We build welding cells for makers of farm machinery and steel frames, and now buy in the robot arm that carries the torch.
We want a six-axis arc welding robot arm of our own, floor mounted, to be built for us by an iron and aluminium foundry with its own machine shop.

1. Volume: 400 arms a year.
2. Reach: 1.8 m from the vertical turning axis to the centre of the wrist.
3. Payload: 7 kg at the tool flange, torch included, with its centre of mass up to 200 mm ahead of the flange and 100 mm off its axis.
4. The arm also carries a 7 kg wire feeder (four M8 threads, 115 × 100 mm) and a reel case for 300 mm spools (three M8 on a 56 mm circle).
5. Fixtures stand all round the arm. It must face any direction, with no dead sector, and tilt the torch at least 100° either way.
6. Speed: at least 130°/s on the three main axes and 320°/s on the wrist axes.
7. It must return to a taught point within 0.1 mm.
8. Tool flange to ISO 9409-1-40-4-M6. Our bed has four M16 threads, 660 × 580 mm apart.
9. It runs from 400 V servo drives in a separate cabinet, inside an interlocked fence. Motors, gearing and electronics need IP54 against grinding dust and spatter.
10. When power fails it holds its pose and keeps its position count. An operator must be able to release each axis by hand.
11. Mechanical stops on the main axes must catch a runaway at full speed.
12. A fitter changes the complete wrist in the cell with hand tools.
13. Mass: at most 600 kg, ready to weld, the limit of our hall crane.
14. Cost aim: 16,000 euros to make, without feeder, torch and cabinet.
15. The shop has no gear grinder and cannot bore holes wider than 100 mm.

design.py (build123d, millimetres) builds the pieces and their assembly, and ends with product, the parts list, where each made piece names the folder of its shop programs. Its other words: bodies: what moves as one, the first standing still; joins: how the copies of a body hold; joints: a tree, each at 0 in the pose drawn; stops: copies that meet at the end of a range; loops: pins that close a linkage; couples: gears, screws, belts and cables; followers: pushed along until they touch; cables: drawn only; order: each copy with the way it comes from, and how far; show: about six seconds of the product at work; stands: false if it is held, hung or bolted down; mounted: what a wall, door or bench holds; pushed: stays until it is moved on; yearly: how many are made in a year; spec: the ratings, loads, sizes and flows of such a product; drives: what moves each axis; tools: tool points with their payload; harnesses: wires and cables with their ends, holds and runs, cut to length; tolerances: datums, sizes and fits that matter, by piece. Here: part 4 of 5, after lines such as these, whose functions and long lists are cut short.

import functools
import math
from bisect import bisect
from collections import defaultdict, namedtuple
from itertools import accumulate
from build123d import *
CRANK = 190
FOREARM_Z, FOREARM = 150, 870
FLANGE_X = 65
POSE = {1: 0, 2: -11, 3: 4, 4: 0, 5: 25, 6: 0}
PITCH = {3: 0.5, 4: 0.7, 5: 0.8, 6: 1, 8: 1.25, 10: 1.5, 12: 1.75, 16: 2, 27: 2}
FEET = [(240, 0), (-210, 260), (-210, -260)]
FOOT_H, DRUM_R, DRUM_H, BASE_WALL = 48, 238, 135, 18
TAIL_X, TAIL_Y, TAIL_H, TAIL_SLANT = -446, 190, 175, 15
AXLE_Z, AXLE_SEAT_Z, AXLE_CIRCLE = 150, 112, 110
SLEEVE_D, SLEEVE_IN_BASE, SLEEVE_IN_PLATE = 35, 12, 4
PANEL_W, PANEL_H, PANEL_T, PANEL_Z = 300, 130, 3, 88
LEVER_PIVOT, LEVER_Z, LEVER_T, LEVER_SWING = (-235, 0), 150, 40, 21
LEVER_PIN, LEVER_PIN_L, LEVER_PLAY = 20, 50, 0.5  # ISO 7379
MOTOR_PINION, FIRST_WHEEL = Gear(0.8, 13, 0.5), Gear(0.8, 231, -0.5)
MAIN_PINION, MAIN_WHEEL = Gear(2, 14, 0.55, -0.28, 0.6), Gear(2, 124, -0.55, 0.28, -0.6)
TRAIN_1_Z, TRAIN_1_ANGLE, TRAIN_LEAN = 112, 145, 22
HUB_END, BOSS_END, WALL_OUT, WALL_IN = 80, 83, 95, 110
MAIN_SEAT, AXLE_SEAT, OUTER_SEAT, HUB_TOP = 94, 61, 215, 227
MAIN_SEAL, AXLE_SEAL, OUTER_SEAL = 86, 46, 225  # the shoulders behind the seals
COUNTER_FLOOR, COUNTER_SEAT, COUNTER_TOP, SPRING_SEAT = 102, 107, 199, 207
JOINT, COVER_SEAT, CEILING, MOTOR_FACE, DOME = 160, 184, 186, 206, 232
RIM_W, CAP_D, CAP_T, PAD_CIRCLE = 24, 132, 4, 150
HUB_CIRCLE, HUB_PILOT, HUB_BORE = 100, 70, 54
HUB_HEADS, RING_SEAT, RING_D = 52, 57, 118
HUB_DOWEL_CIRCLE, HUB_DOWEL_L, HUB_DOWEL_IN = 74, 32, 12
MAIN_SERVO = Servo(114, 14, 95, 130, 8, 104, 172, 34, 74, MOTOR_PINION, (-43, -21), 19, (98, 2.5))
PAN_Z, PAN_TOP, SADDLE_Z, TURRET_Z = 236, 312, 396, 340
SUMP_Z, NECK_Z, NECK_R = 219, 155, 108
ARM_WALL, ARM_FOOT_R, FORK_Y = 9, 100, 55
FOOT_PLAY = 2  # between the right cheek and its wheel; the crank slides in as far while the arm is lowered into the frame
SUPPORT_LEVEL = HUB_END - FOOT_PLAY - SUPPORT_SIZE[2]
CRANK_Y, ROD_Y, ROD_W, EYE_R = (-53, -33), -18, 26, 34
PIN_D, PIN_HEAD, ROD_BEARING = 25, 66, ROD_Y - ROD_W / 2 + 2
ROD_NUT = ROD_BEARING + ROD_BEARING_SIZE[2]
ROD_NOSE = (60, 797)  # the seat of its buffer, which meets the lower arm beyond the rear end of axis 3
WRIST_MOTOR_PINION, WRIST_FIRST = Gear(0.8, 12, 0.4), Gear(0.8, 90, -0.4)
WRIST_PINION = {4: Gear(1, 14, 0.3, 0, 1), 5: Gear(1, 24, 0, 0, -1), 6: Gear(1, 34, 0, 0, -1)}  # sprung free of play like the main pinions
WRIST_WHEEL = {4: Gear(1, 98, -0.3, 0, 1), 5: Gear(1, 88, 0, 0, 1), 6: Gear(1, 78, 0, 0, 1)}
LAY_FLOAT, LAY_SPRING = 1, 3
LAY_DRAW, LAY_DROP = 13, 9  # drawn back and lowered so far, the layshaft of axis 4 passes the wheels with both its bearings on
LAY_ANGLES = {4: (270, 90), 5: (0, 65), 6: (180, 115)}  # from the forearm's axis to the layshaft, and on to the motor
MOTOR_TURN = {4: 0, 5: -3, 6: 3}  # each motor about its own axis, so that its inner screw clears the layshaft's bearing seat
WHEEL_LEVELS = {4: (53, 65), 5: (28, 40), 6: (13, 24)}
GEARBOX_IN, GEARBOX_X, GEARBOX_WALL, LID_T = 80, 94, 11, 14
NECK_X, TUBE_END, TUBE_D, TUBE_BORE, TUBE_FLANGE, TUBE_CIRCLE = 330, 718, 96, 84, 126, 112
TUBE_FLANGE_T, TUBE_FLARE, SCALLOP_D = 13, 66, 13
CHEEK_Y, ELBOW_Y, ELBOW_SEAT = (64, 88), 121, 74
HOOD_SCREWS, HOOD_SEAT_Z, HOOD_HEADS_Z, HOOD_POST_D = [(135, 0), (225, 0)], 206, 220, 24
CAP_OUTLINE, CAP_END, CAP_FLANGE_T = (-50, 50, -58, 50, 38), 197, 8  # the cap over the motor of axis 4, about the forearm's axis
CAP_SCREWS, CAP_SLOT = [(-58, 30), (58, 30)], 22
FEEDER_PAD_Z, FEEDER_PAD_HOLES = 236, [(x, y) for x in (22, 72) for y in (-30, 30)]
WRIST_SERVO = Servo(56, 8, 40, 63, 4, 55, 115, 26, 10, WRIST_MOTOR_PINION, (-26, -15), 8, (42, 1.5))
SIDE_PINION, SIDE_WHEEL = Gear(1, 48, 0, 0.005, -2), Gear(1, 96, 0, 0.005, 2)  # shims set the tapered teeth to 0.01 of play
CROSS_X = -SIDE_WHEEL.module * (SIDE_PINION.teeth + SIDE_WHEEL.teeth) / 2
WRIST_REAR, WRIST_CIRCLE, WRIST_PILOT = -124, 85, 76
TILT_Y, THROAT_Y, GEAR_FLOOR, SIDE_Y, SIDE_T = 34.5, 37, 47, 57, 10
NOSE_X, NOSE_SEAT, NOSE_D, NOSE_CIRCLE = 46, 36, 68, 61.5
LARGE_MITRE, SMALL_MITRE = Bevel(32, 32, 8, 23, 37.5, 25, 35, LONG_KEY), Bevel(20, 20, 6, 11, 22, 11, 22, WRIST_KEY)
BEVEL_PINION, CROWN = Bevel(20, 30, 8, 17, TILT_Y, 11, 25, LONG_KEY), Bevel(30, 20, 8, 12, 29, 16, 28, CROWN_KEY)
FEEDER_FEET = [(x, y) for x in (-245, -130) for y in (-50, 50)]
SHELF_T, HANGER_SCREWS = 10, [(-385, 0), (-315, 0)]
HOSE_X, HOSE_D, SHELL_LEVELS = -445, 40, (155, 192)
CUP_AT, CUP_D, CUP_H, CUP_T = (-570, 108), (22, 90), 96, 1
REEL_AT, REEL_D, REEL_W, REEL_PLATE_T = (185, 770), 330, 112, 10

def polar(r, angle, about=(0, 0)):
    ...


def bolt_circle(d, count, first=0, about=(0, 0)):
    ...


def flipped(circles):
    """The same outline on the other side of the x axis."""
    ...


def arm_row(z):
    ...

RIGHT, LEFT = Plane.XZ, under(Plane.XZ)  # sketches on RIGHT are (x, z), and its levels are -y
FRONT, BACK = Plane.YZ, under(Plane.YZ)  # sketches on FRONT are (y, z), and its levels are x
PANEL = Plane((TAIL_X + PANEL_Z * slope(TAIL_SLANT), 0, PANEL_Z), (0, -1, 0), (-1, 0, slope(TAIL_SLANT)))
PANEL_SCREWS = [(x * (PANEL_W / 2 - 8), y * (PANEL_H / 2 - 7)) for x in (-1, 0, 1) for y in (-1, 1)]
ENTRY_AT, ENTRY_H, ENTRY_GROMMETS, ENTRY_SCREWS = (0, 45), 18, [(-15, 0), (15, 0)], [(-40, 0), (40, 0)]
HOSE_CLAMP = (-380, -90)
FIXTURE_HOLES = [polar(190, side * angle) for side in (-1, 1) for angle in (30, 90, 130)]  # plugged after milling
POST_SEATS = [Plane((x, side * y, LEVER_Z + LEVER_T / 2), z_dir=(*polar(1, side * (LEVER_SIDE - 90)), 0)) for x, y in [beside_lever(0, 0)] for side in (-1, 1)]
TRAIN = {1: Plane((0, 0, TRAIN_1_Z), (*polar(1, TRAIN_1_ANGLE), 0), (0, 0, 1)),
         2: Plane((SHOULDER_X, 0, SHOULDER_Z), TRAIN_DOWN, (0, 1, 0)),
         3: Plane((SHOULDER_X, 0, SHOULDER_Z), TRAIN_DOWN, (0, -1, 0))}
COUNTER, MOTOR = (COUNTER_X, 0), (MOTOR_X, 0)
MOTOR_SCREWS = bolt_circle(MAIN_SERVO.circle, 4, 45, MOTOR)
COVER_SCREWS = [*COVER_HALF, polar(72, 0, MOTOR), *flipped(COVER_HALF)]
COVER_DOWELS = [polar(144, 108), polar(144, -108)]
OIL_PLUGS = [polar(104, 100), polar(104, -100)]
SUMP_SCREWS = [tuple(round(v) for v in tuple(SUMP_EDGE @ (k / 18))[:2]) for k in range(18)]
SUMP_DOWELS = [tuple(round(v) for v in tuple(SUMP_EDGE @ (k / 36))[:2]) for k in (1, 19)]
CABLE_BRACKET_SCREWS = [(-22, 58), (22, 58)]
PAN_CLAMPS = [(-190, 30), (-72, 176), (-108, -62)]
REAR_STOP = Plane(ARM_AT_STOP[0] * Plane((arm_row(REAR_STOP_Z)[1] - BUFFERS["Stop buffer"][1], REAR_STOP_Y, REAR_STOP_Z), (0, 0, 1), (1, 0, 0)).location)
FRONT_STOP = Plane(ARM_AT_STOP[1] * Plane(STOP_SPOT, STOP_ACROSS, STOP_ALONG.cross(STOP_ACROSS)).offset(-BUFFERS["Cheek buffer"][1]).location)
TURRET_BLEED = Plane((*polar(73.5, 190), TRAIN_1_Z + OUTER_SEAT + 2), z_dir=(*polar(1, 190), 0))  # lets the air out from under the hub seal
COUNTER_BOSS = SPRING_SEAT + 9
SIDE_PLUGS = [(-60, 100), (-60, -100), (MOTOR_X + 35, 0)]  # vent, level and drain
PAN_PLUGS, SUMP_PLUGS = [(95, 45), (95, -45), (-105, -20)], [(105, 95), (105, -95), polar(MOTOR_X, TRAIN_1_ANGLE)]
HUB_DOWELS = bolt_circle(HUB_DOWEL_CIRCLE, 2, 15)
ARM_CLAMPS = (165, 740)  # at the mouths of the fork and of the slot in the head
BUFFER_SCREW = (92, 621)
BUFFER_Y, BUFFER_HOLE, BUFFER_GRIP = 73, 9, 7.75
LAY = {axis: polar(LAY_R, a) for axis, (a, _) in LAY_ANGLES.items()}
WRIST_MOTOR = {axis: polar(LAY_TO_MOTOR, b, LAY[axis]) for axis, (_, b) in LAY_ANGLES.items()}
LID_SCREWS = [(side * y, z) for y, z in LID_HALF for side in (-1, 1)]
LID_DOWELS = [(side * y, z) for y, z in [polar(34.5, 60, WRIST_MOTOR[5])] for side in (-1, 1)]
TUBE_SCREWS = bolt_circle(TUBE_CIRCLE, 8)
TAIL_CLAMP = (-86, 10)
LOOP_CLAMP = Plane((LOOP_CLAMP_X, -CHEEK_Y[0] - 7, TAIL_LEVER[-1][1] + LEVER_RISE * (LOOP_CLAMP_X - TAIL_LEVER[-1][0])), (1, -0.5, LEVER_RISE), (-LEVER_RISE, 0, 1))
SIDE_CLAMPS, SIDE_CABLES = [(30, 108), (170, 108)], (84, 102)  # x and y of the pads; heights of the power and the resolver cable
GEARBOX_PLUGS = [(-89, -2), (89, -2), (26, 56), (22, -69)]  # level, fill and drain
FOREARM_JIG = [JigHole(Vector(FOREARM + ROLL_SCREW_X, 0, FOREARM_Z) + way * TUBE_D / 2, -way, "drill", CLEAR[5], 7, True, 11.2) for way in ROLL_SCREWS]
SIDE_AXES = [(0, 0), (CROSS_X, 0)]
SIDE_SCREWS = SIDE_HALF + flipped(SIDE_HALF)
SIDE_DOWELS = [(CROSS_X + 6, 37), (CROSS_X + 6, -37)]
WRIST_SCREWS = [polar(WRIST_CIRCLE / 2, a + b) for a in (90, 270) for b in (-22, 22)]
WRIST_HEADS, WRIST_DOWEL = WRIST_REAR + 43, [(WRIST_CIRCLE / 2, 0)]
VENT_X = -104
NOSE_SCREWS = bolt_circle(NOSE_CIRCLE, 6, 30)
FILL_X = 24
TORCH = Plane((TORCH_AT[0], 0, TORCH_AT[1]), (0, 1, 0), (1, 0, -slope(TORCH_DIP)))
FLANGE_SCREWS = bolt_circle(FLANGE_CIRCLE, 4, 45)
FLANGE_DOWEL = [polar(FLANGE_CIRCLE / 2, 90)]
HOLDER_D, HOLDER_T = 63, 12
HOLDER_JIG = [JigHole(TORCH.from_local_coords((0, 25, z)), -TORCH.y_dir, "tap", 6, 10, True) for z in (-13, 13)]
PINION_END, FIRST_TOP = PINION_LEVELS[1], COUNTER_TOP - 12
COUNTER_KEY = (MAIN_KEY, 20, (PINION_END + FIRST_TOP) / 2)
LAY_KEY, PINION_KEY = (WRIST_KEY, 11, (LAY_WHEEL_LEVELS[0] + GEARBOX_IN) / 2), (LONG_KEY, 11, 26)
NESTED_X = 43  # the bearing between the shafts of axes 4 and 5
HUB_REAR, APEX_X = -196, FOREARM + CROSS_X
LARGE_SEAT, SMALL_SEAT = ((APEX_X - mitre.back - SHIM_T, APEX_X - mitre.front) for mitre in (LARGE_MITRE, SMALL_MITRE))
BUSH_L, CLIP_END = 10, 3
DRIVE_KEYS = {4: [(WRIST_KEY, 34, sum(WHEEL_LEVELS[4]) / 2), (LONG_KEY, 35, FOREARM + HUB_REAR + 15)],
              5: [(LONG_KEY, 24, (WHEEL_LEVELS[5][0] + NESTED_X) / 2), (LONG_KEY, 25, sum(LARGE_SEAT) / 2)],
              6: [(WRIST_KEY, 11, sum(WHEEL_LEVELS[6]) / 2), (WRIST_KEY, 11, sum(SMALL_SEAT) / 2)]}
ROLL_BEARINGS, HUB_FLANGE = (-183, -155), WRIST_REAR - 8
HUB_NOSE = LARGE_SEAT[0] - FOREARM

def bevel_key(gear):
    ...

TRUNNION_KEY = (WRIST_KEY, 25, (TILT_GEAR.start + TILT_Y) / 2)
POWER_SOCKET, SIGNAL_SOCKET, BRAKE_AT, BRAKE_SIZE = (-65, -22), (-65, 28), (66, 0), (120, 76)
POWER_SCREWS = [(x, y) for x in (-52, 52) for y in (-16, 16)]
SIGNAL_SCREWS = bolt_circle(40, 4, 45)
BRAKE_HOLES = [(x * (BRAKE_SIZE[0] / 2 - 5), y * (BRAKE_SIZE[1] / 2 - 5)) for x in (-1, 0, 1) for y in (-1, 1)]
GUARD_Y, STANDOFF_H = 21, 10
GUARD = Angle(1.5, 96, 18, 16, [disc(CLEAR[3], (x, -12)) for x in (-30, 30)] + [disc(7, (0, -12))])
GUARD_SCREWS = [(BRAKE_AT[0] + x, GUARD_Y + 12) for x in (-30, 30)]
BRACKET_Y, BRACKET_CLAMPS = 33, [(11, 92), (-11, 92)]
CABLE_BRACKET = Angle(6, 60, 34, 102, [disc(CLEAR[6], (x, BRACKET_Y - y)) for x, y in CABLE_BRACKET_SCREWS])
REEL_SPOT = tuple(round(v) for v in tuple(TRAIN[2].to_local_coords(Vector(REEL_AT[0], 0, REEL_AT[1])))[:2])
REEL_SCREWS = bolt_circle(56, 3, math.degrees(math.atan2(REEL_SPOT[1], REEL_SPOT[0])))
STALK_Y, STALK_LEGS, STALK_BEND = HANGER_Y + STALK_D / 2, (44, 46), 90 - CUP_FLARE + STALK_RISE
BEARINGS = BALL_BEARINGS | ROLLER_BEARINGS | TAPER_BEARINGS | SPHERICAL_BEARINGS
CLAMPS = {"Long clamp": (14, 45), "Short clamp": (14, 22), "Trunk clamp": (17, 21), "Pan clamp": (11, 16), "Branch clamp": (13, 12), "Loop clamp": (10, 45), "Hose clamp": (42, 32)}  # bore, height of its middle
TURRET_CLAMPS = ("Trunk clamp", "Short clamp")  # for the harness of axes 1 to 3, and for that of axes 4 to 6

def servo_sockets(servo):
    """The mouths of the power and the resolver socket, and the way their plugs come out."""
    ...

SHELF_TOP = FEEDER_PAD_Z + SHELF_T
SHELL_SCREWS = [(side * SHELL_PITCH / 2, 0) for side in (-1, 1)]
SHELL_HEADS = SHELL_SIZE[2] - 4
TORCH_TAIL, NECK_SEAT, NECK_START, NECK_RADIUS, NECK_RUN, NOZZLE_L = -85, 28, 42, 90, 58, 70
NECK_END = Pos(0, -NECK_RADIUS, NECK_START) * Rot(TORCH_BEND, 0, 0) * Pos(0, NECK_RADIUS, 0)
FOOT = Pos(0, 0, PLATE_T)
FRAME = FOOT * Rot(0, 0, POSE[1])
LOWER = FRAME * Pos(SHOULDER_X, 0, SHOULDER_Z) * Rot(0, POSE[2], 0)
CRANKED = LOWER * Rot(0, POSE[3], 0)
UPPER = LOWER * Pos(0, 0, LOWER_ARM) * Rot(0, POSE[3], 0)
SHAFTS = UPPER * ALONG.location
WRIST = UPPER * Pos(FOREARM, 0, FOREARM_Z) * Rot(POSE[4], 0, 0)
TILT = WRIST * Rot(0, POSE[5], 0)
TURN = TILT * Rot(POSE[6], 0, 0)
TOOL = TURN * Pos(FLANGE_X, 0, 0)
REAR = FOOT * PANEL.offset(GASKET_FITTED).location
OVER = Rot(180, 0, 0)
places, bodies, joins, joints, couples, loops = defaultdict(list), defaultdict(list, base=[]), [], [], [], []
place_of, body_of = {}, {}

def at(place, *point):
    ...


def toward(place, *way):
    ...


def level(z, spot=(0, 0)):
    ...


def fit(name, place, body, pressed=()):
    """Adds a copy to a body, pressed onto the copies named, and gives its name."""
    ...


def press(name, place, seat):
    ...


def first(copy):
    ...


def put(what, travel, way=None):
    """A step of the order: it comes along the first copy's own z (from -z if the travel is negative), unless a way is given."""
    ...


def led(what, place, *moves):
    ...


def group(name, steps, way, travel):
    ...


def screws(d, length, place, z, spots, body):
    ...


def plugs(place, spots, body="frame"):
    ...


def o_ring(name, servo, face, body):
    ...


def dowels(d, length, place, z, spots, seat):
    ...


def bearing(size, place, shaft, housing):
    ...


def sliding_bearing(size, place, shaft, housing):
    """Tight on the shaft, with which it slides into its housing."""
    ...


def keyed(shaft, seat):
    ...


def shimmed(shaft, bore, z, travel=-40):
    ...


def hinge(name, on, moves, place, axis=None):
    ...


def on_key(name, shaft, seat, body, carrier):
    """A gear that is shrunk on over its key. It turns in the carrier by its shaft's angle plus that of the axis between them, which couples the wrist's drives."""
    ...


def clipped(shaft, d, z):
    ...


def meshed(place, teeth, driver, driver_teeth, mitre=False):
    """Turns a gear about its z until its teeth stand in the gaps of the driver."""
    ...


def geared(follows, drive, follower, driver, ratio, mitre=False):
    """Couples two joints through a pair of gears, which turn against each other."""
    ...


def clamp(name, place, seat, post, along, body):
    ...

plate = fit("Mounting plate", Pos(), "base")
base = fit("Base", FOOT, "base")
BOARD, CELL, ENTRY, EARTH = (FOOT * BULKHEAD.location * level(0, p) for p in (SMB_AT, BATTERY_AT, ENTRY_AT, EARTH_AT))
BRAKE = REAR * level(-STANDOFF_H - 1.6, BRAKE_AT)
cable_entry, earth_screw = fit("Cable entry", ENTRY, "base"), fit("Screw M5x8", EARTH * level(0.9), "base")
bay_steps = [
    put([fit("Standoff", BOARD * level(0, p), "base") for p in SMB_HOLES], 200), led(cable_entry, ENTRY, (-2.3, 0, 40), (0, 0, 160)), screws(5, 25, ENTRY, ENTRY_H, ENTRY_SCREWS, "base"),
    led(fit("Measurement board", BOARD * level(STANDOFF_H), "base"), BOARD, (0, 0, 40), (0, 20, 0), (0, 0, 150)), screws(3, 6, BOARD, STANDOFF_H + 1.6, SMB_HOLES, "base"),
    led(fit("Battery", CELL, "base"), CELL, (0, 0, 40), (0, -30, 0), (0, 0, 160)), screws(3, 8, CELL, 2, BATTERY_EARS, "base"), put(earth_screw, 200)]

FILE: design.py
LEVER_AT = FOOT * level(LEVER_Z, LEVER_PIVOT)
stop_lever = fit("Stop lever", LEVER_AT, "stop lever")
lever_buffers = [fit("Lever buffer", FOOT * seat.location, "base") for seat in POST_SEATS]
lever_steps = [*[put(buffer, 20) for buffer in lever_buffers], put(stop_lever, 50), put(fit("Lever pin", LEVER_AT * level(LEVER_T + LEVER_PLAY), "base"), 60)]
connector_plate, key_foil = fit("Connector plate", REAR, "base"), fit("Key foil", REAR * level(PANEL_T, BRAKE_AT), "base")
joins.append([key_foil, connector_plate, "glue"])
panel_steps = [
    *bay_steps, put(fit("Panel gasket", FOOT * PANEL.location, "base"), 20), put([fit("Gasket spacer", FOOT * PANEL.location * level(0, p), "base") for p in PANEL_SCREWS], 12),
    *group("connector panel", [
        first(connector_plate), put(key_foil, 10),
        put(fit("Power socket", REAR * level(PANEL_T, POWER_SOCKET), "base"), 30), screws(3, 8, REAR * level(PANEL_T, POWER_SOCKET), 4, POWER_SCREWS, "base"),
        put(fit("Signal socket", REAR * level(PANEL_T, SIGNAL_SOCKET), "base"), 30), screws(3, 8, REAR * level(PANEL_T, SIGNAL_SOCKET), 4, SIGNAL_SCREWS, "base"),
        put([fit("Spacer", BRAKE * level(1.6, p), "base") for p in BRAKE_HOLES], -20), screws(3, 8, REAR * level(0, BRAKE_AT), PANEL_T, BRAKE_HOLES, "base"),
        put(fit("Brake board", BRAKE, "base"), -30), screws(3, 6, BRAKE * OVER, 0, BRAKE_HOLES, "base"),
        put(fit("Button guard", REAR * Pos(BRAKE_AT[0], GUARD_Y, PANEL_T) * Rot(0, 0, 180), "base"), 30), screws(3, 6, REAR, PANEL_T + GUARD.thick, GUARD_SCREWS, "base"),
    ], toward(REAR), 80),
    screws(5, 16, REAR, PANEL_T, PANEL_SCREWS, "base")]

# Frame, lower arm and crank
frame = fit("Frame", FRAME, "frame")
sump = fit("Sump cover", FRAME, "frame")
lower_arm = fit("Lower arm", LOWER, "lower arm")
crank = fit("Crank", CRANKED, "crank")
hinge("axis 1", "base", "frame", FOOT * level(PAN_Z), 1)
hinge("axis 2", "frame", "lower arm", LOWER * LEFT.location, 2)
hinge("axis 3", "lower arm", "upper arm", UPPER * LEFT.location, 3)
hinge("axis 4", "upper arm", "wrist", WRIST * FRONT.location, 4)
hinge("axis 5", "wrist", "tilt housing", TILT * LEFT.location, 5)
hinge("axis 6", "tilt housing", "flange", TURN * FRONT.location * level(FLANGE_X), 6)
hinge("crank", "frame", "crank", CRANKED * LEFT.location)
hinge("stop lever", "base", "stop lever", LEVER_AT * level(LEVER_T / 2))
joints[-1]["range"] = [-LEVER_SWING, LEVER_SWING]


def main_train(axis, wheel, joint, inner, outer):
    """Intermediate shaft, outer bearing and motor of a main axis, between the castings named. Gives the steps before and after the box is closed."""
    train, counter, rotor = FRAME * TRAIN[axis].location, f"intermediate {axis}", f"rotor {axis}"
    turned_to = meshed(train * level(0, COUNTER), MAIN_PINION.teeth, place_of[wheel], MAIN_WHEEL.teeth)
    shaft = fit("Intermediate shaft", turned_to, counter)
    first_wheel = press("Intermediate wheel", turned_to, shaft)
    flange = train * level(MOTOR_FACE, MOTOR)
    motor = [fit("Main motor", flange, "frame"), fit("Main motor pinion", meshed(flange, MOTOR_PINION.teeth, turned_to, FIRST_WHEEL.teeth), rotor)]
    hinge(counter, "frame", counter, turned_to * level(PINION_END))
    hinge(rotor, "frame", rotor, flange)
    geared(counter, joint, shaft, wheel, MAIN_WHEEL.teeth / MAIN_PINION.teeth)
    geared(rotor, counter, motor[1], first_wheel, FIRST_WHEEL.teeth / MOTOR_PINION.teeth)
    foot, head = bearing("NUB203", train * level(COUNTER_SEAT, COUNTER), shaft, inner), bearing("32914", train * level(OUTER_SEAT) * OVER, wheel, outer)
    # Both bearings come apart, and each ring is pressed home by itself
    return {
        "seats": [put(press("Hub seal", train * level(OUTER_SEAL) * OVER, outer), 110), put(fit("Preload shim", train * level(OUTER_SEAT), "frame"), -100), put(head[1], 100)],
        "foot": put(foot[1], 70),
        "shaft": group(counter, [first(shaft), put(foot[0], -30), keyed(shaft, COUNTER_KEY), put(first_wheel, 45),
                                 put(sliding_bearing("NJ203", train * level(COUNTER_TOP, COUNTER) * OVER, shaft, outer), -20)], toward(train), 130),
        "head": [put(head[0], -40), put(fit("Backlash spring", train * level(COUNTER_TOP, COUNTER), "frame"), 20)],
        "closed": [o_ring("Main motor ring", MAIN_SERVO, flange, "frame"), put(motor, 60), screws(8, 25, train, MOTOR_FACE + MAIN_SERVO.thick, MOTOR_SCREWS, "frame")]}


def side_train(axis, link, body, joint):
    """The final wheel, train and cover of axis 2 or 3."""
    train = FRAME * TRAIN[axis].location
    hub = link * (LEFT if axis == 2 else RIGHT).location
    wheel, cover = fit("Final wheel", hub, body), fit("Gear cover", train, "frame")
    rest = main_train(axis, wheel, joint, frame, cover)
    cone, cup = bearing("32924", train * level(MAIN_SEAT), wheel, frame)
    return [put(press("Shoulder seal", train * level(MAIN_SEAL), frame), 90), put(cup, 70), rest["foot"], *group(wheel, [first(wheel), put(cone, -70)], toward(train), 100),
            *rest["shaft"], *rest["head"], dowels(8, 20, train, JOINT - 12, COVER_DOWELS, frame), *group(f"cover {axis}", [first(cover), *rest["seats"]], toward(train), 80),
            screws(8, 40, train, COVER_SEAT, COVER_SCREWS, "frame"), *rest["closed"], put(press("Hub cap", train, cover), 15),
            put([fit("Oil plug", train * level(224, p), "frame") for p in OIL_PLUGS], 20)]


UPRIGHT = FRAME * TRAIN[1].location
axle = fit("Axle wheel", FOOT * level(TRAIN_1_Z), "base")
train_1 = main_train(1, axle, "axis 1", sump, frame)
couples[0]["ratio"] *= -1  # this wheel stands still, and its pinion walks round it
axle_cone, axle_cup = bearing("32928", UPRIGHT * level(AXLE_SEAT), axle, sump)
gear_unit_steps = [
    first(sump), plugs(FRAME * level(SUMP_Z) * OVER, flipped(SUMP_PLUGS)), put(press("Axle seal", UPRIGHT * level(AXLE_SEAL), sump), 90), put(axle_cup, 70), train_1["foot"],
    *group("axle", [first(axle), put(axle_cone, -70)], [0, 0, 1], 110), *train_1["shaft"], *train_1["head"],
    *group("frame", [
        first(frame), plugs(FRAME * level(PAN_TOP), PAN_PLUGS), plugs(FRAME * TURRET_BLEED.location, [(0, 0)]), plugs(UPRIGHT * level(COUNTER_BOSS), [COUNTER]),
        *[plugs(FRAME * TRAIN[axis].location * level(WALL_OUT + 1) * OVER, SIDE_PLUGS) for axis in (2, 3)], *train_1["seats"], dowels(8, 20, FRAME * OVER, -PAN_Z - 12, flipped(SUMP_DOWELS), frame),
    ], [0, 0, 1], 130),
    screws(8, 30, FRAME * OVER, -SUMP_Z - 1, flipped(SUMP_SCREWS), "frame"), *train_1["closed"], put(press("Cable liner", place_of[axle], axle), 250)]
foot_steps = [
    first(plate),
    *group("foot", [first(base), plugs(FOOT * level(DRUM_H), FIXTURE_HOLES, "base"), *lever_steps, *group("gear unit", gear_unit_steps, [0, 0, 1], 100),
                    screws(12, 55, FOOT * OVER, -AXLE_SEAT_Z, bolt_circle(AXLE_CIRCLE, 12), "base"),
                    put([press("Guide sleeve", FOOT * level(-SLEEVE_IN_PLATE, p), base) for p in FEET[1:]], -20)], [0, 0, 1], 60),
    put([fit("Washer M16", FOOT * level(FOOT_H, p), "base") for p in FEET], 100), screws(16, 80, FOOT, FOOT_H + 3, FEET, "base")]


def pin_screwed(link, body):
    return screws(8, 25, link * RIGHT.location, PIN_HEAD, [(-CRANK, 0)], body)


def buffer_screwed(seats, body):
    return [step for seat in seats for step in (put(fit("Buffer sleeve", seat, body), 60), screws(6, 16, seat, 1, [(0, 0)], body))]


def hub_dowelled(wheel):
    """Two pins carry the torque from a final wheel to its link, and give the link its place again after a repair."""
    pins = [press("Hub dowel", place_of[wheel] * level(HUB_END + HUB_DOWEL_IN - HUB_DOWEL_L, p), wheel) for p in HUB_DOWELS]
    return led(pins, place_of[wheel], (0, 0, -70), (-120, 0, 0))


crank_pin = press("Rod pin", CRANKED * LEFT.location * level(0, (-CRANK, 0)), crank)
arm_clamps = [clamp("Long clamp", LOWER, (arm_row(z)[1] + ARM_WALL + 0.6, 0, z), (1, 0, 0), (0, 0, 1), "lower arm") for z in ARM_CLAMPS]
SUPPORT = LOWER * RIGHT.location * level(SUPPORT_LEVEL)
BUFFER_SEATS = [LOWER * RIGHT.location * level(BUFFER_Y, BUFFER_SCREW), LOWER * LEFT.location * level(BUFFER_Y, *flipped([BUFFER_SCREW]))]
BRACKET = FRAME * Pos(0, BRACKET_Y, TURRET_Z) * Rot(0, 0, 180)
turret_clamps = [clamp(name, BRACKET, (x, 0, z), (0, 1, 0), (0, 0, 1), "frame") for name, (x, z) in zip(TURRET_CLAMPS, BRACKET_CLAMPS)]
pan_clamps = [clamp("Pan clamp", FRAME, (*p, PAN_TOP), (0, 0, 1), (*polar(1, angle), 0), "frame") for p, angle in zip(PAN_CLAMPS, (170, 55, -85))]
shoulder_steps = [
    put(pan_clamps, 15), *side_train(2, LOWER, "lower arm", "axis 2"), *side_train(3, CRANKED, "crank", "crank"),
    {"group": "cable bracket", "steps": [first(fit("Cable bracket", BRACKET, "frame")), put(turret_clamps, 15)]}, led("@cable bracket", FRAME, (0, 0, 10), (30, -50, 0), (0, 0, 450)),
    screws(6, 12, FRAME, TURRET_Z + CABLE_BRACKET.thick, CABLE_BRACKET_SCREWS, "frame"),
    put(fit("Stop buffer", FRAME * REAR_STOP.location, "frame"), 30), put(fit("Cheek buffer", FRAME * FRONT_STOP.location, "frame"), 30),
    *group("lower arm", [
        first(lower_arm), put(arm_clamps[1], 120), led(arm_clamps[0], LOWER, (12, 0, 0), (0, 0, -400)),
        led(crank, CRANKED, (0, 30, 0), (-200, 0, 0)), put(crank_pin, 30), pin_screwed(CRANKED, "crank"),
        put(press("Tolerance ring", SUPPORT * level(-FOOT_PLAY), lower_arm), 30), put(sliding_bearing("61824", SUPPORT, crank, lower_arm), 30),
        put(fit("Arm buffer", LOWER, "lower arm"), 80, toward(LOWER, 1, 0, 0)), *buffer_screwed(BUFFER_SEATS, "lower arm"),
    ], [0, 0, 1], 300),
    # Arm and crank are screwed to their wheels from inside the fork, and come off with the gear chambers shut
    hub_dowelled("Final wheel-1"), hub_dowelled("Final wheel-2"), led(fit("Hub ring", LOWER * LEFT.location, "lower arm"), LOWER, (0, -36, 0), (-200, 0, 70)),
    *[led(screws(10, 45, hub, -HUB_HEADS, bolt_circle(HUB_CIRCLE, 12), body)["put"], hub, (0, 0, 68), (240, 0, 0))
      for hub, body in ((LOWER * RIGHT.location, "lower arm"), (CRANKED * LEFT.location, "crank"))]]

# Wrist: from the flange and the tilt housing back to the drive shafts, each gear is turned into mesh with the one before
housing, lid = fit("Elbow housing", UPPER, "upper arm"), fit("Elbow cover", UPPER, "upper arm")
wrist_body, tilt_housing = fit("Wrist body", WRIST, "wrist"), fit("Tilt housing", TILT, "tilt housing")
ROLL, NOSE, CROSS = WRIST * FRONT.location, TILT * FRONT.location, WRIST * Pos(CROSS_X, 0, 0)
hub, roll_housing = fit("Wrist hub", ROLL, "wrist"), fit("Roll housing", SHAFTS * level(FOREARM), "upper arm")
flange = fit("Tool flange", TURN * FRONT.location, "flange")
trunnion = press("Tilt gear", TILT * Plane((0, 0, 0), (0, 0, 1), (0, 1, 0)).location, tilt_housing)
tilt_stub = fit("Tilt stub", meshed(CROSS * LEFT.location, SIDE_PINION.teeth, place_of[trunnion], SIDE_WHEEL.teeth), "tilt stub")
cross_shaft = fit("Turn gear", meshed(WRIST * RIGHT.location, BEVEL_PINION.teeth, place_of[flange], CROWN.teeth, True), "cross shaft")
turn_stub = fit("Turn stub", meshed(CROSS * RIGHT.location, SIDE_PINION.teeth, place_of[cross_shaft], SIDE_WHEEL.teeth), "turn stub")


def drive_shaft_place(stub, gear):
    return meshed(CROSS * BACK.location, gear.teeth, place_of[stub], gear.teeth, True) * OVER * level(-APEX_X)


shafts = {4: press("Roll shaft", ROLL * level(-FOREARM), hub), 5: fit("Tilt shaft", drive_shaft_place(tilt_stub, LARGE_MITRE), "shaft 5"), 6: fit("Turn shaft", drive_shaft_place(turn_stub, SMALL_MITRE), "shaft 6")}
wheels = {4: press("Roll wheel", place_of[shafts[4]], shafts[4]),
          **{axis: on_key(name, shafts[axis], DRIVE_KEYS[axis][0], f"wheel {axis}", "upper arm") for axis, name in ((5, "Tilt wheel"), (6, "Turn wheel"))}}
bevels = {shaft: press(name, place_of[shaft], shaft) for shaft, name in ((flange, "Crown gear"), (turn_stub, "Small mitre gear"), (tilt_stub, "Large mitre gear"))}
bevels |= {shafts[axis]: press(name, place_of[shafts[axis]] * level(APEX_X) * OVER, shafts[axis]) for axis, name in ((5, "Large mitre gear"), (6, "Small mitre gear"))}
bevels[cross_shaft] = on_key("Bevel pinion", cross_shaft, bevel_key(BEVEL_PINION), "cross gear", "tilt housing")
for gear in (tilt_stub, cross_shaft, turn_stub):
    hinge(body_of[gear], "wrist", body_of[gear], place_of[gear] * level(GEAR_FLOOR))
for axis in (5, 6):
    hinge(f"shaft {axis}", "wrist", f"shaft {axis}", SHAFTS * level(NESTED_X))
geared("tilt stub", "axis 5", tilt_stub, trunnion, SIDE_WHEEL.teeth / SIDE_PINION.teeth)
geared("shaft 5", "tilt stub", bevels[shafts[5]], bevels[tilt_stub], 1, True)
geared("cross gear", "axis 6", bevels[cross_shaft], bevels[flange], CROWN.teeth / BEVEL_PINION.teeth, True)
geared("turn stub", "cross shaft", turn_stub, cross_shaft, SIDE_WHEEL.teeth / SIDE_PINION.teeth)
geared("shaft 6", "turn stub", bevels[shafts[6]], bevels[turn_stub], 1, True)


def bevel_fitted(shaft, gear):
    """The shim behind a bevel gear is peeled until the pair runs with 0.01 to 0.02 of play."""
    return [shimmed(shaft, gear.bore, gear.back), keyed(shaft, bevel_key(gear)), put(bevels[shaft], -20)]


def side_bearing(shaft, size):
    return put(sliding_bearing(size, place_of[shaft] * level(GEAR_FLOOR - BEARINGS[size][2]), shaft, wrist_body), -40)


def side_unit(shaft, *steps):
    """A gear shaft is built up on the bench, and slides in from the side of the wrist."""
    return group(shaft, [first(shaft), *steps], toward(place_of[shaft]), 50)


def side_cover(side, gears):
    place = WRIST * side.location * level(SIDE_Y)
    cover = fit("Wrist cover", place, "wrist")
    return [*[put(sliding_bearing("6902", place_of[gear] * level(SIDE_Y), gear, cover), 10) for gear in gears], dowels(4, 12, place, -7, SIDE_DOWELS, wrist_body),
            *group(cover, [first(cover), put([fit("Shim 24", place * level(7, p), "wrist") for p in SIDE_AXES], -12)], toward(place), 15), screws(3, 12, place, SIDE_T - 3.5, SIDE_SCREWS, "wrist")]


nose_ring = fit("Nose ring", NOSE, "tilt housing")

tilt_steps = [
    first(tilt_housing), put(fit("Small oil plug", TILT * Pos(FILL_X, 0, NOSE_D / 2 - 0.5), "tilt housing"), 12),
    *group("bevel pinion", [first(bevels[cross_shaft]), put(sliding_bearing("16004", TILT * RIGHT.location * level(TILT_Y - 8), bevels[cross_shaft], tilt_housing), 12)], toward(place_of[cross_shaft]), 30)]
flange_steps = [
    first(flange), *group("nose ring", [first(nose_ring), put(press("Flange seal", NOSE * level(NOSE_X + 7) * OVER, nose_ring), -10)], toward(NOSE, 0, 0, -1), 50),
    put(sliding_bearing("RB3010", NOSE * level(NOSE_SEAT), flange, tilt_housing), -40), put(fit("Lock nut KM6", place_of[flange] * level(NOSE_SEAT) * OVER, "flange"), 35), *bevel_fitted(flange, CROWN)]
# The shims behind the driving mitre gears are peeled to a gauge on the hub's face, so that any wrist fits
shaft_steps = [
    first(hub), *group("roll shaft", [first(shafts[4]), keyed(shafts[4], DRIVE_KEYS[4][1])], toward(ROLL, 0, 0, -1), 40), put(shafts[5], -760),
    put(bearing("61905", ROLL * level(HUB_NOSE - 9), shafts[5], hub), 30), shimmed(shafts[5], LARGE_MITRE.bore, LARGE_SEAT[0], 20), keyed(shafts[5], DRIVE_KEYS[5][1]), put(bevels[shafts[5]], -20),
    put(press("Bush", SHAFTS * level(LARGE_SEAT[1] - BUSH_L), shafts[5]), 20), put(shafts[6], -780), put(press("Bush", SHAFTS * level(WHEEL_LEVELS[5][0] - CLIP_END), shafts[5]), -30),
    shimmed(shafts[6], SMALL_MITRE.bore, SMALL_SEAT[0], 15), keyed(shafts[6], DRIVE_KEYS[6][1]), put(bevels[shafts[6]], -15), dowels(4, 12, ROLL, WRIST_REAR - 6, WRIST_DOWEL, hub),
    *group("roll housing", [first(roll_housing), put(bearing("61910", ROLL * level(ROLL_BEARINGS[1]), hub, roll_housing), 30),
                            put(press("Roll seal", ROLL * level(HUB_FLANGE - 2) * OVER, roll_housing), -15),
                            put(bearing("61910", ROLL * level(ROLL_BEARINGS[0]), hub, roll_housing), -20)], toward(ROLL, 0, 0, -1), 740),
    put(fit("Lock nut KM10", ROLL * level(ROLL_BEARINGS[0]) * OVER, "wrist"), 690)]
wrist_steps = [
    first(wrist_body),
    *side_unit(tilt_stub, shimmed(tilt_stub, 30, GEAR_FLOOR), side_bearing(tilt_stub, "16006"), *bevel_fitted(tilt_stub, LARGE_MITRE)),
    *side_unit(turn_stub, shimmed(turn_stub, 20, GEAR_FLOOR), side_bearing(turn_stub, "16004"), *bevel_fitted(turn_stub, SMALL_MITRE)),
    # A spacer through the open nose backs the bevel pinion, and one in the gap the tilt housing, while their chilled shafts go in
    *group("tilt housing", tilt_steps, toward(ROLL), 100), *side_unit(trunnion, side_bearing(trunnion, "61806"), keyed(trunnion, TRUNNION_KEY)),
    *side_unit(cross_shaft, side_bearing(cross_shaft, "16004"), shimmed(cross_shaft, 11, BEVEL_PINION.back), keyed(cross_shaft, bevel_key(BEVEL_PINION))),
    led(clipped(cross_shaft, 11, BEVEL_PINION.front), TILT, (0, 16, 0), (70, 0, 0)), *group("flange", flange_steps, toward(NOSE), 45), screws(3, 12, NOSE, NOSE_X + 7, NOSE_SCREWS, "tilt housing"),
    *side_cover(LEFT, (trunnion, tilt_stub)), *side_cover(RIGHT, (cross_shaft, turn_stub)), put(fit("Small oil plug", WRIST * Pos(VENT_X, 0, TUBE_D / 2 - 0.5), "wrist"), 12)]


def wrist_train(axis, joint, pinion_name=None):
    """Layshaft and motor of a wrist axis, and the steps that fit them."""
    lay, rotor, rear = f"layshaft {axis}", f"rotor {axis}", axis == 4
    spot = SHAFTS * level(0, LAY[axis])
    turned_to = meshed(spot * level(GEARBOX_IN) * OVER if rear else spot, WRIST_PINION[axis].teeth, place_of[wheels[axis]], WRIST_WHEEL[axis].teeth)
    shaft = fit("End layshaft" if rear else "Side layshaft", turned_to, lay)
    wheel, pinion = press("Lay wheel", turned_to, shaft), shaft if rear else fit(pinion_name, turned_to, lay)
    if not rear:
        joins.append([pinion, shaft, "glue"])
    face = SHAFTS * level(-LID_T, WRIST_MOTOR[axis]) * OVER * Rot(0, 0, 270) if rear else SHAFTS * level(GEARBOX_X, WRIST_MOTOR[axis]) * Rot(0, 0, 90 + MOTOR_TURN[axis])
    name = "Left wrist motor" if axis == 5 else "Right wrist motor"
    motor = [fit(name, face, "upper arm"), fit(name + " pinion", meshed(face, WRIST_MOTOR_PINION.teeth, turned_to, WRIST_FIRST.teeth), rotor)]
    wrist_motors[axis] = motor
    hinge(lay, "upper arm", lay, spot * level(GEARBOX_IN / 2))
    hinge(rotor, "upper arm", rotor, face)
    geared(lay, joint, pinion, wheels[axis], WRIST_WHEEL[axis].teeth / WRIST_PINION[axis].teeth)
    geared(rotor, lay, motor[1], wheel, WRIST_FIRST.teeth / WRIST_MOTOR_PINION.teeth)
    bench = [first(shaft), keyed(shaft, LAY_KEY), put(wheel, 25), put(sliding_bearing("6000", turned_to * level(GEARBOX_IN), shaft, housing), 12)]
    second = put(sliding_bearing("6000", turned_to * level(-8), shaft, housing), -12)
    if rear:  # both bearings are pressed on at the bench; the leading one passes under the wheels, and the shaft is then lifted into line and slid home
        steps = {"shaft": [{"group": lay, "steps": [*bench, second]}, led("@" + lay, SHAFTS, (0, 0, -LAY_DRAW), (*polar(LAY_DROP, LAY_ANGLES[axis][0]), 0), (0, 0, -100))]}
    else:  # the wheels must pass the second journal, so its ring is shrunk on in place, warmed to 120 C
        steps = {"shaft": group(lay, bench, toward(SHAFTS, 0, 0, -1), 110), "bearing": second,
                 "key": led(keyed(shaft, PINION_KEY)["put"], turned_to, (4, 0, 0), (0, 0, -60)), "pinion": put(pinion, -55)}
    return {**steps,
            "motor": [o_ring("Wrist motor ring", WRIST_SERVO, face, "upper arm"), put(motor, 28),
                      {**screws(4, 16, face, WRIST_SERVO.thick, bolt_circle(WRIST_SERVO.circle, 4, 45), "upper arm"), "travel": WRIST_SERVO.length + 12}]}


wrist_motors = {}
train_4, train_5, train_6 = wrist_train(4, "axis 4"), wrist_train(5, "wheel 5", "Tilt pinion"), wrist_train(6, "wheel 6", "Turn pinion")
tail_pin = press("Rod pin", UPPER * LEFT.location * level(0, (-CRANK, 0)), housing)
tail_clamp = clamp("Long clamp", UPPER, (TAIL_CLAMP[0], CHEEK_Y[0], TAIL_CLAMP[1]), (0, -1, 0), (-1, 0, 0.3), "upper arm")
loop_clamp = fit("Loop clamp", UPPER * LOOP_CLAMP.location, "upper arm")
side_clamps = {side: [clamp("Branch clamp", UPPER, (x, side * y, z), (0, side, 0), (1, 0, 0), "upper arm") for z in SIDE_CABLES for x, y in SIDE_CLAMPS] for side in (-1, 1)}
upper_arm_steps = [
    first(housing), put(tail_pin, 30), pin_screwed(UPPER, "upper arm"),
    *[led(plugs(SHAFTS * level(GEARBOX_X), spots, "upper arm")["put"], UPPER, (15, 0, 0), (10, aside, 0), (0, 0, 180)) for spots, aside in ((GEARBOX_PLUGS[:2], 0), (GEARBOX_PLUGS[2:], 35))],
    put(tail_clamp, 15), put(loop_clamp, 15), put(side_clamps[-1], 15), put(side_clamps[1], 15),
    put(fit("Forearm", UPPER, "upper arm"), 20, toward(SHAFTS)), screws(6, 25, SHAFTS, NECK_X + TUBE_FLANGE_T, TUBE_SCREWS, "upper arm"),
    *group("drive shaft unit", shaft_steps, toward(SHAFTS), 720), *[put(fit("Countersunk screw", UPPER * Plane(h.at, z_dir=-h.along).location, "upper arm"), 16) for h in FOREARM_JIG],
    put(sliding_bearing("61807", SHAFTS * level(GEARBOX_IN), shafts[4], housing), -100), *train_5["shaft"], *train_6["shaft"],
    keyed(shafts[4], DRIVE_KEYS[4][0]), put(wheels[4], -80), put(sliding_bearing("61905", SHAFTS * level(NESTED_X), shafts[5], wheels[4]), -70), train_5["key"], train_6["key"],
    keyed(shafts[5], DRIVE_KEYS[5][0]), put(wheels[5], -60), put(clipped(shafts[5], 24, WHEEL_LEVELS[5][0]), 40),
    keyed(shafts[6], DRIVE_KEYS[6][0]), put(wheels[6], -40), put(clipped(shafts[6], 11, WHEEL_LEVELS[6][0]), 30),
    train_5["pinion"], train_5["bearing"], train_6["pinion"], train_6["bearing"], *train_4["shaft"], dowels(4, 12, SHAFTS * OVER, -7, flipped(LID_DOWELS), housing),
    *group("elbow cover", [first(lid), put([fit("Layshaft spring", SHAFTS * level(-8 - LAY_SPRING, p), "upper arm") for p in LAY.values()], 15)], toward(SHAFTS, 0, 0, -1), 20),
    screws(5, 20, SHAFTS * OVER, LID_T - 5, flipped(LID_SCREWS), "upper arm"), *train_4["motor"], *train_5["motor"], *train_6["motor"]]


def elbow_pivot(side):
    place = UPPER * side.location
    shaft = fit("Elbow shaft", place, "lower arm")
    return [put(shaft, 95), put(press("Elbow seal", place * level(CHEEK_Y[0] + 1), housing), 55), put(bearing("32006", place * level(ELBOW_SEAT), shaft, housing), 45),
            put(fit("Lock nut KM6", place * level(ELBOW_SEAT + 17), "lower arm"), 30), put(press("Elbow cap", place, housing), 15)]


# The rod closes the parallelogram
tie_rod = fit("Tie rod", CRANKED * Pos(-CRANK, ROD_Y, 0) * Rot(0, -POSE[3], 0), "rod")
hinge("rod", "upper arm", "rod", place_of[tail_pin] * level(ROD_Y))
loops.append({"between": ["rod", "crank"], "at": at(place_of[crank_pin], 0, 0, ROD_Y), "axis": toward(place_of[crank_pin])})
rod_steps = [
    *group("rod", [first(tie_rod), put(fit("Rod buffer", place_of[tie_rod] * FRONT.location * level(ROD_NOSE[0], (0, ROD_NOSE[1])), "rod"), 20),
                   *[put(bearing("22205", place_of[pin] * level(ROD_BEARING), pin, tie_rod), 28) for pin in (crank_pin, tail_pin)]], toward(place_of[tail_pin]), 29),
    put([fit("Lock nut KM5", place_of[pin] * level(ROD_NUT), body_of[pin]) for pin in (crank_pin, tail_pin)], 15)]

# Hood and cap go on once the wrist motors are plugged in
hood_steps = [put(fit("Motor hood", UPPER, "upper arm"), 100), screws(6, 25, UPPER, HOOD_HEADS_Z, HOOD_SCREWS, "upper arm"),
              put(fit("Motor cap", UPPER, "upper arm"), 190, toward(UPPER, -1, 0, 0)), screws(5, 16, SHAFTS * OVER, LID_T + CAP_FLANGE_T, flipped(CAP_SCREWS), "upper arm")]

# Welding equipment
REEL = FRAME * TRAIN[2].location * level(DOME)
GUN = TOOL * TORCH.location
NOZZLE = GUN * NECK_END * level(NECK_RUN)
torch, neck = fit("Torch", GUN, "flange"), fit("Torch neck", GUN, "flange")
hose_clamp = clamp("Hose clamp", FOOT, (*HOSE_CLAMP, TAIL_H), (0, 0, 1), (0, -1, 0), "base")
hose_bracket, cup_stalk, parking_cup = fit("Hose bracket", UPPER, "upper arm"), fit("Cup stalk", UPPER, "upper arm"), fit("Parking cup", UPPER * Pos(CUP_AT[0], STALK_Y, CUP_AT[1]), "upper arm")
joins += [[cup_stalk, other, "weld"] for other in (hose_bracket, parking_cup)]  # TIG
SHELLS = [UPPER * RIGHT.location * level(0, (HOSE_X, z)) for z in SHELL_LEVELS]
shell_steps = [step for place in SHELLS for step in (put(fit("Clamp shell", place * OVER, "upper arm"), -40), put(fit("Clamp shell", place, "upper arm"), 40),
                                                     screws(6, 70, place, SHELL_HEADS, SHELL_SCREWS, "upper arm"))]
welding_steps = [
    put(fit("Feeder shelf", UPPER * level(FEEDER_PAD_Z), "upper arm"), 30), screws(8, 20, UPPER, SHELF_TOP, FEEDER_PAD_HOLES, "upper arm"),
    *group("hose support", [first(hose_bracket), put(cup_stalk, 20, toward(UPPER, 0, 1, 0)), put(parking_cup, 20, toward(UPPER, -1, 0, 0))], toward(UPPER, 0, 0, -1), 30),
    screws(8, 20, UPPER, SHELF_TOP, HANGER_SCREWS, "upper arm"), *shell_steps,
    put(fit("Wire feeder", UPPER, "upper arm"), 30), screws(8, 20, UPPER * OVER, -FEEDER_PAD_Z, FEEDER_FEET, "upper arm"),
    put(fit("Reel plate", REEL, "frame"), 30), screws(8, 20, REEL, REEL_PLATE_T, bolt_circle(PAD_CIRCLE, 3, 60), "frame"),
    put([fit(name, REEL * level(REEL_PLATE_T, REEL_SPOT), "frame") for name in ("Reel hub", "Reel case")], 30), screws(8, 20, REEL * level(0, REEL_SPOT) * OVER, 0, flipped(REEL_SCREWS), "frame"), put(hose_clamp, 20),
    dowels(6, 12, place_of[flange], FLANGE_X - 6, FLANGE_DOWEL, flange), put(fit("Torch holder", TOOL, "flange"), 20, toward(TOOL, 1, 0, 0)),
    screws(6, 20, TOOL * FRONT.location, HOLDER_T, FLANGE_SCREWS, "flange"), put(torch, -240),
    put([fit("Set screw", TOOL * Plane(h.at, z_dir=-h.along).location * level(-1), "flange") for h in HOLDER_JIG], 15), put(neck, 20), put(press("Gas nozzle", NOZZLE, neck), 80)]

# With axis 5 at zero a straight driver passes the tilt housing to all four of the wrist's screws
wrist_screws = [screws(5, 50, ROLL, WRIST_HEADS, WRIST_SCREWS[:2], "wrist") | {"travel": 200}, led(screws(5, 50, ROLL, WRIST_HEADS, WRIST_SCREWS[2:], "wrist")["put"], ROLL, (0, 0, 78), (0, -60, 0))]
order = [*foot_steps, *shoulder_steps, *group("upper arm", upper_arm_steps, toward(UPPER), 150), *elbow_pivot(LEFT), *elbow_pivot(RIGHT), *rod_steps,
         *group("wrist", wrist_steps, toward(ROLL), 60), *wrist_screws, *panel_steps, *hood_steps, *welding_steps]


# ---------------------------------------------------------------- wiring
# The controller stands in a cabinet of its own, and its stop circuit takes the power off motors and brakes. At the base it gives, each fused or current-limited there:
#   power socket, modules 1 and 2: U, V, W and earth from one 400 V drive for each motor; 4.5 A (10 A peak) on axes 1 to 3, 1 A (3 A) on axes 4 to 6
#   power socket, module 3: 24 V 2.3 A through the brake contactor, and 24 V for the release buttons, both to the brake board
#   power socket, shell: protective earth, wired to a screw of its own in the base; frame and upper arm have theirs through the motors
#   signal socket: 24 V 0.3 A and the RS-422 link, to the measurement board; the 7.2 V battery feeds that board while power is off
# Each motor has two jacketed, screened cables: one for power and brake, and one for resolver and thermistor from the measurement board. The glands of its plugs seal on their jackets.
# The power cables' jackets end inside the bay, where their cores part for the power socket and the brake board; their screens join the earth core there, and the plug's shell at the motor.
# The cables lie loose in a braid, so that each twists by itself through axis 1. Each resolver screen is earthed through a pin of its own at both ends.
# In the cable entry the gaps between the jackets are filled with hot melt under a shrink sleeve, so that each grommet seals on one round body.
# Like plugs of the two motor harnesses differ in their number of poles, so that neither goes into the other's place.

ServoCable = namedtuple("ServoCable", "jacket d phase brake")  # cores: mm2, amps
MAIN_CABLE, WRIST_CABLE = ServoCable("PUR", 6.9, (0.75, 4.5), (0.34, 0.5)), ServoCable("PTFE", 5.2, (0.5, 1), (0.25, 0.3))
POWER_MODULES, JACKET_END = (-26, 6, 33), 25
FORK_AT = (-75, 116)  # where the two cables of a motor part beside the elbow


def resolver_nets(axis):
    return [f"EXC{1 + (axis > 3)}", "GND", f"SIN{axis}", "GND", f"COS{axis}", "GND", f"PTC{axis - 1}", f"PTC{axis}" if axis < 6 else "GND", "GND"]


def held(copy):
    return {"by": copy, "at": at(place_of[copy], 0, 0, CLAMPS[copy.split("-")[0]][1]), "along": toward(place_of[copy], 1, 0, 0)}


def socket(copy, kind, mouth, out, row=(1, 0, 0), **words):
    return {"on": copy, "by": kind, "at": at(place_of[copy], *mouth), "out": toward(place_of[copy], *out), "row": toward(place_of[copy], *row), **words}


def led_by(place, *points):
    return [at(place, *p) for p in points]


def braided(*via):
    return {"via": list(via), "cover": "braid"}


def flank_runs(axis, hand, side):
    """Straight along one flank in two conduits, and in by the port to the motor's angled plugs."""
    (rear, _), (front, _), runs = *SIDE_CLAMPS, []
    for k, plug, rest, (x, y, z) in ((1, "power", 160, (236, 88, 98)), (3, "resolver", 135, (226, 98, 110))):
        runs += [{"via": [f"{hand} fork", rear - FORK_AT[0] + 1, f"{hand} {k}", front - rear, f"{hand} {k + 1}"], "cover": "conduit 10"},
                 [f"{hand} {k + 1}", rest, at(UPPER, x, side * y, z), f"{plug} {axis}"]]
    return runs


def motor_harness(number, axes, holds, runs, forks=()):
    grommet = ENTRY * level(0, ENTRY_GROMMETS[number - 1])
    ends = {"drives": socket("Power socket-1", f"Mini-Fit 2x{5 + number}", (POWER_MODULES[number - 1], 0, -12), (0, 0, -1)),
            "brakes": {"board": "Brake board-1", "ref": f"J{number + 1}"}, "resolvers": {"board": "Measurement board-1", "ref": f"J{number + 2}"},
            "jackets": {"by": "strip", "at": at(grommet, 0, 0, ENTRY_H + JACKET_END), "along": toward(grommet)}}
    wires, cables = [], []
    for k, axis in enumerate(axes):
        motor, main = motors[axis][0], axis < 4
        mouths, out = servo_sockets(MAIN_SERVO if main else WRIST_SERVO)
        for name, kind, (x, y, z) in zip(("power", "resolver"), ("M17 6", "M12 12"), mouths):
            ends[f"{name} {axis}"] = socket(motor, kind, (x, -y if motor.startswith("Left") else y, z), out, (0, 1, 0), **({} if main else {"exit": toward(UPPER, 0, 0, -1)}))
        cable, cores = MAIN_CABLE if main else WRIST_CABLE, []
        for pin, (net, colour) in enumerate(zip((f"U{axis}", f"V{axis}", f"W{axis}", "PE", f"BRAKE{axis}", "GND"), "brown black grey green-yellow red blue".split()), 1):
            end, (size, amps) = (f"drives.{4 * k + pin}", cable.phase) if pin < 5 else (f"brakes.{k + 1 + 3 * (pin - 5)}", cable.brake)
            cores.append([net, str(6 * k + pin), str(pin), f"{colour} {size} mm2", amps])
            wires.append([net, end, f"jackets.{6 * k + pin}", f"{size} mm2 {colour} PTFE flex 600 V", amps])
        cables.append({"kind": f"4x{cable.phase[0]}+2x{cable.brake[0]} screened {cable.jacket} robot cable 600 V", "d": cable.d, "from": "jackets", "to": f"power {axis}", "cores": cores})
        cores = zip(resolver_nets(axis), "white brown green yellow grey pink blue red black".split())
        cables.append({"kind": "9x0.08 screened PTFE robot cable, four twisted pairs and the screen's drain wire", "d": 3.6, "from": "resolvers", "to": f"resolver {axis}",
                       "cores": [[net, str(9 * k + pin), str(pin), colour, 0.05] for pin, (net, colour) in enumerate(cores, 1)]})
    entry = {"by": cable_entry, "at": at(grommet, 0, 0, ENTRY_H / 2), "along": toward(grommet)}
    return {"name": f"Axes {axes[0]} to {axes[-1]}", "after": "Panel gasket-1", "ends": ends, "holds": {"base": entry, **{name: held(copy) for name, copy in holds.items()}, **dict(forks)},
            "runs": [braided("drives", 165, "jackets"), braided("brakes", 205, "jackets"), {"via": ["jackets", JACKET_END + ENTRY_H / 2, "base"], "cover": "shrink"}, ["resolvers", 120, "base"], *runs],
            "wires": wires, "cables": cables}


motors = {**{axis: [f"Main motor-{axis}", f"Main motor pinion-{axis}"] for axis in (1, 2, 3)}, **wrist_motors}
harnesses = [
    motor_harness(1, (1, 2, 3), {"turret": turret_clamps[0], **{f"pan {axis}": copy for axis, copy in enumerate(pan_clamps, 1)}}, [
        braided("base", 715, *led_by(FOOT, (-170, 50, 45), (-60, 20, 20), (-8, 3, 85), (-8, 3, 300)), "turret"),
        braided("turret", 310, *led_by(FRAME, (-60, 10, 482), (-115, 18, 370)), "pan 1"), braided("pan 1", 265, *led_by(FRAME, (-290, 110, 328)), "power 1"), ["pan 1", 235, *led_by(FRAME, (-280, 100, 335)), "resolver 1"],
        braided("turret", 325, *led_by(FRAME, (-55, 30, 480), (-98, 100, 370)), "pan 2"), braided("pan 2", 135, "power 2"), ["pan 2", 130, "resolver 2"],
        braided("turret", 295, *led_by(FRAME, (-62, 5, 482), (-112, 0, 390)), "pan 3"), braided("pan 3", 245, "power 3"), ["pan 3", 265, "resolver 3"]]),
    motor_harness(2, (4, 5, 6), {"turret": turret_clamps[1], "arm foot": arm_clamps[0], "arm head": arm_clamps[1], "tail": tail_clamp, "loop": loop_clamp,
                                 **{f"{hand} {k}": copy for hand, side in (("left", 1), ("right", -1)) for k, copy in enumerate(side_clamps[side], 1)}}, [
        braided("base", 745, *led_by(FOOT, (-170, 5, 70), (-55, -50, 20), (8, -8, 85), (9, 0, 200), (9, 3, 300)), "turret"),
        braided("turret", 422, *led_by(FRAME, (60, 25, 590)), "arm foot"), braided("arm foot", 585, "arm head"),
        braided("arm head", 255, *led_by(LOWER, (45, 0, 805), (0, 0, 855)), "tail"),
        braided("tail", 165, *led_by(UPPER, (-160, 4, 50)), "power 4"), ["tail", 155, *led_by(UPPER, (-148, 14, 52)), "resolver 4"],
        braided("tail", 290, *led_by(UPPER, (-175, 48, 42), (-175, 100, 80)), "left fork"), *flank_runs(5, "left", 1),
        braided("tail", 330, *led_by(UPPER, (-200, 36, 36), (-260, -8, 58)), "loop", 112, "right fork"), *flank_runs(6, "right", -1)],
        {f"{hand} fork": {"at": at(UPPER, FORK_AT[0], side * FORK_AT[1], sum(SIDE_CABLES) / 2), "along": toward(UPPER, 1, 0, 0)} for hand, side in (("left", 1), ("right", -1))}),
    {"name": "Brake supply", "after": "Button guard-1", "runs": [["socket", 80, "board"]],
     "ends": {"socket": socket("Power socket-1", "Mini-Fit 2x2", (POWER_MODULES[2], 0, -12), (0, 0, -1)), "board": {"board": "Brake board-1", "ref": "J1"}},
     "wires": [[net, f"socket.{pin}", f"board.{pin}", "AWG20 " + colour, 2.3] for pin, (net, colour) in enumerate((("+24V_BRAKE", "red"), ("RELEASE", "orange"), ("GND", "blue"), ("GND", "blue")), 1)]},
    {"name": "Earth", "after": "Panel gasket-1", "runs": [["socket", 230, "base"]],
     "ends": {"socket": socket("Power socket-1", "ferrule", (-41, 11, -12), (0, 0, -1)), "base": socket(earth_screw, "ring M5", (0, 0, -0.9), (-1, 0, 0), (0, 0, 1))},
     "wires": [["PE", "socket.1", "base.1", "2.5 mm2 green-yellow"]]},
    {"name": "Link", "after": "Panel gasket-1", "runs": [{"via": ["socket", 260, "board"], "cover": "twisted"}],
     "ends": {"socket": socket("Signal socket-1", "JST XH 6", (0, 0, -12), (0, 0, -1)), "board": {"board": "Measurement board-1", "ref": "J1"}},
     "wires": [[net, f"socket.{pin}", f"board.{pin}", "AWG24 " + colour, 0.3 if pin < 3 else 0.02]
               for pin, (net, colour) in enumerate(zip("+24V GND TX+ TX- RX+ RX-".split(), "red blue white brown green yellow".split()), 1)]},
    {"name": "Battery lead", "after": "Battery-1", "runs": [["battery", 125, "board"]],
     "ends": {"battery": socket("Battery-1", "lead", (20, -18, 28), (0, 0, 1)), "board": {"board": "Measurement board-1", "ref": "J2"}},
     "wires": [["BAT", "battery.1", "board.1", "AWG26 red", 0.05], ["GND", "battery.2", "board.2", "AWG26 black", 0.05]]},
]

# ---------------------------------------------------------------- the list of pieces

ORANGE = "#e2571e paint"
IRON, CAST_ALUMINIUM, BAR_ALUMINIUM = "ductile iron", "aluminium A356", "aluminium 6061-T6"  # the foundry treats the A356 to T6, which has no step of its own
GEAR_STEEL, SHAFT_STEEL = "case-hardening steel 16MnCr5", "alloy steel 42CrMo4"

MADE = [
    ("mild steel S235", "#1f4577 paint", ["Mounting plate"]),
    (IRON, ORANGE, ["Base", "Frame", "Sump cover", "Gear cover", "Crank", "Tie rod", "Tilt housing"]),
    (CAST_ALUMINIUM, ORANGE, ["Lower arm", "Elbow housing", "Elbow cover", "Motor hood", "Motor cap", "Forearm", "Wrist body", "Wrist cover"]),
    (CAST_ALUMINIUM, "aluminium", ["Torch holder"]),
    (BAR_ALUMINIUM, ORANGE, ["Hub cap", "Elbow cap", "Roll housing"]),
    (SHAFT_STEEL, "steel", ["Hub ring", "Rod pin", "Elbow shaft", "Side layshaft", "Roll shaft", "Tilt shaft", "Turn shaft", "Tool flange"]),
    (SHAFT_STEEL, ORANGE, ["Wrist hub", "Nose ring"]),
    (GEAR_STEEL, "ground steel", ["Axle wheel", "Final wheel", "Intermediate shaft", "Intermediate wheel", "End layshaft", "Tilt pinion", "Turn pinion", "Lay wheel",
                                  "Roll wheel", "Tilt wheel", "Turn wheel", "Tilt stub", "Turn stub", "Tilt gear", "Turn gear"]),
    ("structural steel S355", ORANGE, ["Stop lever"]),
    ("acetal (POM)", "black plastic", ["Cable liner"]),
    ("aluminium 5052-H32", "aluminium", ["Connector plate", "Feeder shelf"]),
    ("mild steel S235", "zinc steel", ["Button guard", "Cable bracket"]),
    ("mild steel S235", "black paint", ["Reel plate", "Hose bracket", "Cup stalk"]),
    ("steel DC01", "black paint", ["Parking cup"]),
    ("rubber NBR", "#c9905a plastic", ["Arm buffer"]),
    ("foam", "black rubber", ["Panel gasket"]),
    ("FR4", "green plastic", ["Measurement board", "Brake board"]),
]
MAIN_MOTOR = "AC servo motor 2.4 kW 400 V, 5.7 N m rated, 13 N m peak, 4.5 A, 4000 rpm, with 24 V brake of 14 N m, resolver and pinion"
WRIST_MOTOR_NAME = "AC servo motor 0.27 kW 400 V, 0.65 N m rated, 1.9 N m peak, 1 A, 4000 rpm, with 24 V brake of 0.7 N m, resolver and pinion, sockets on the "
REEL_UNIT = "wire reel case for 300 mm spools, on a braked steel hub with a flange"


def thread(male, d, start, end, pitch=None):
    return {"male": male, "d": d, "pitch": pitch or PITCH[d], "from": start, "to": end}
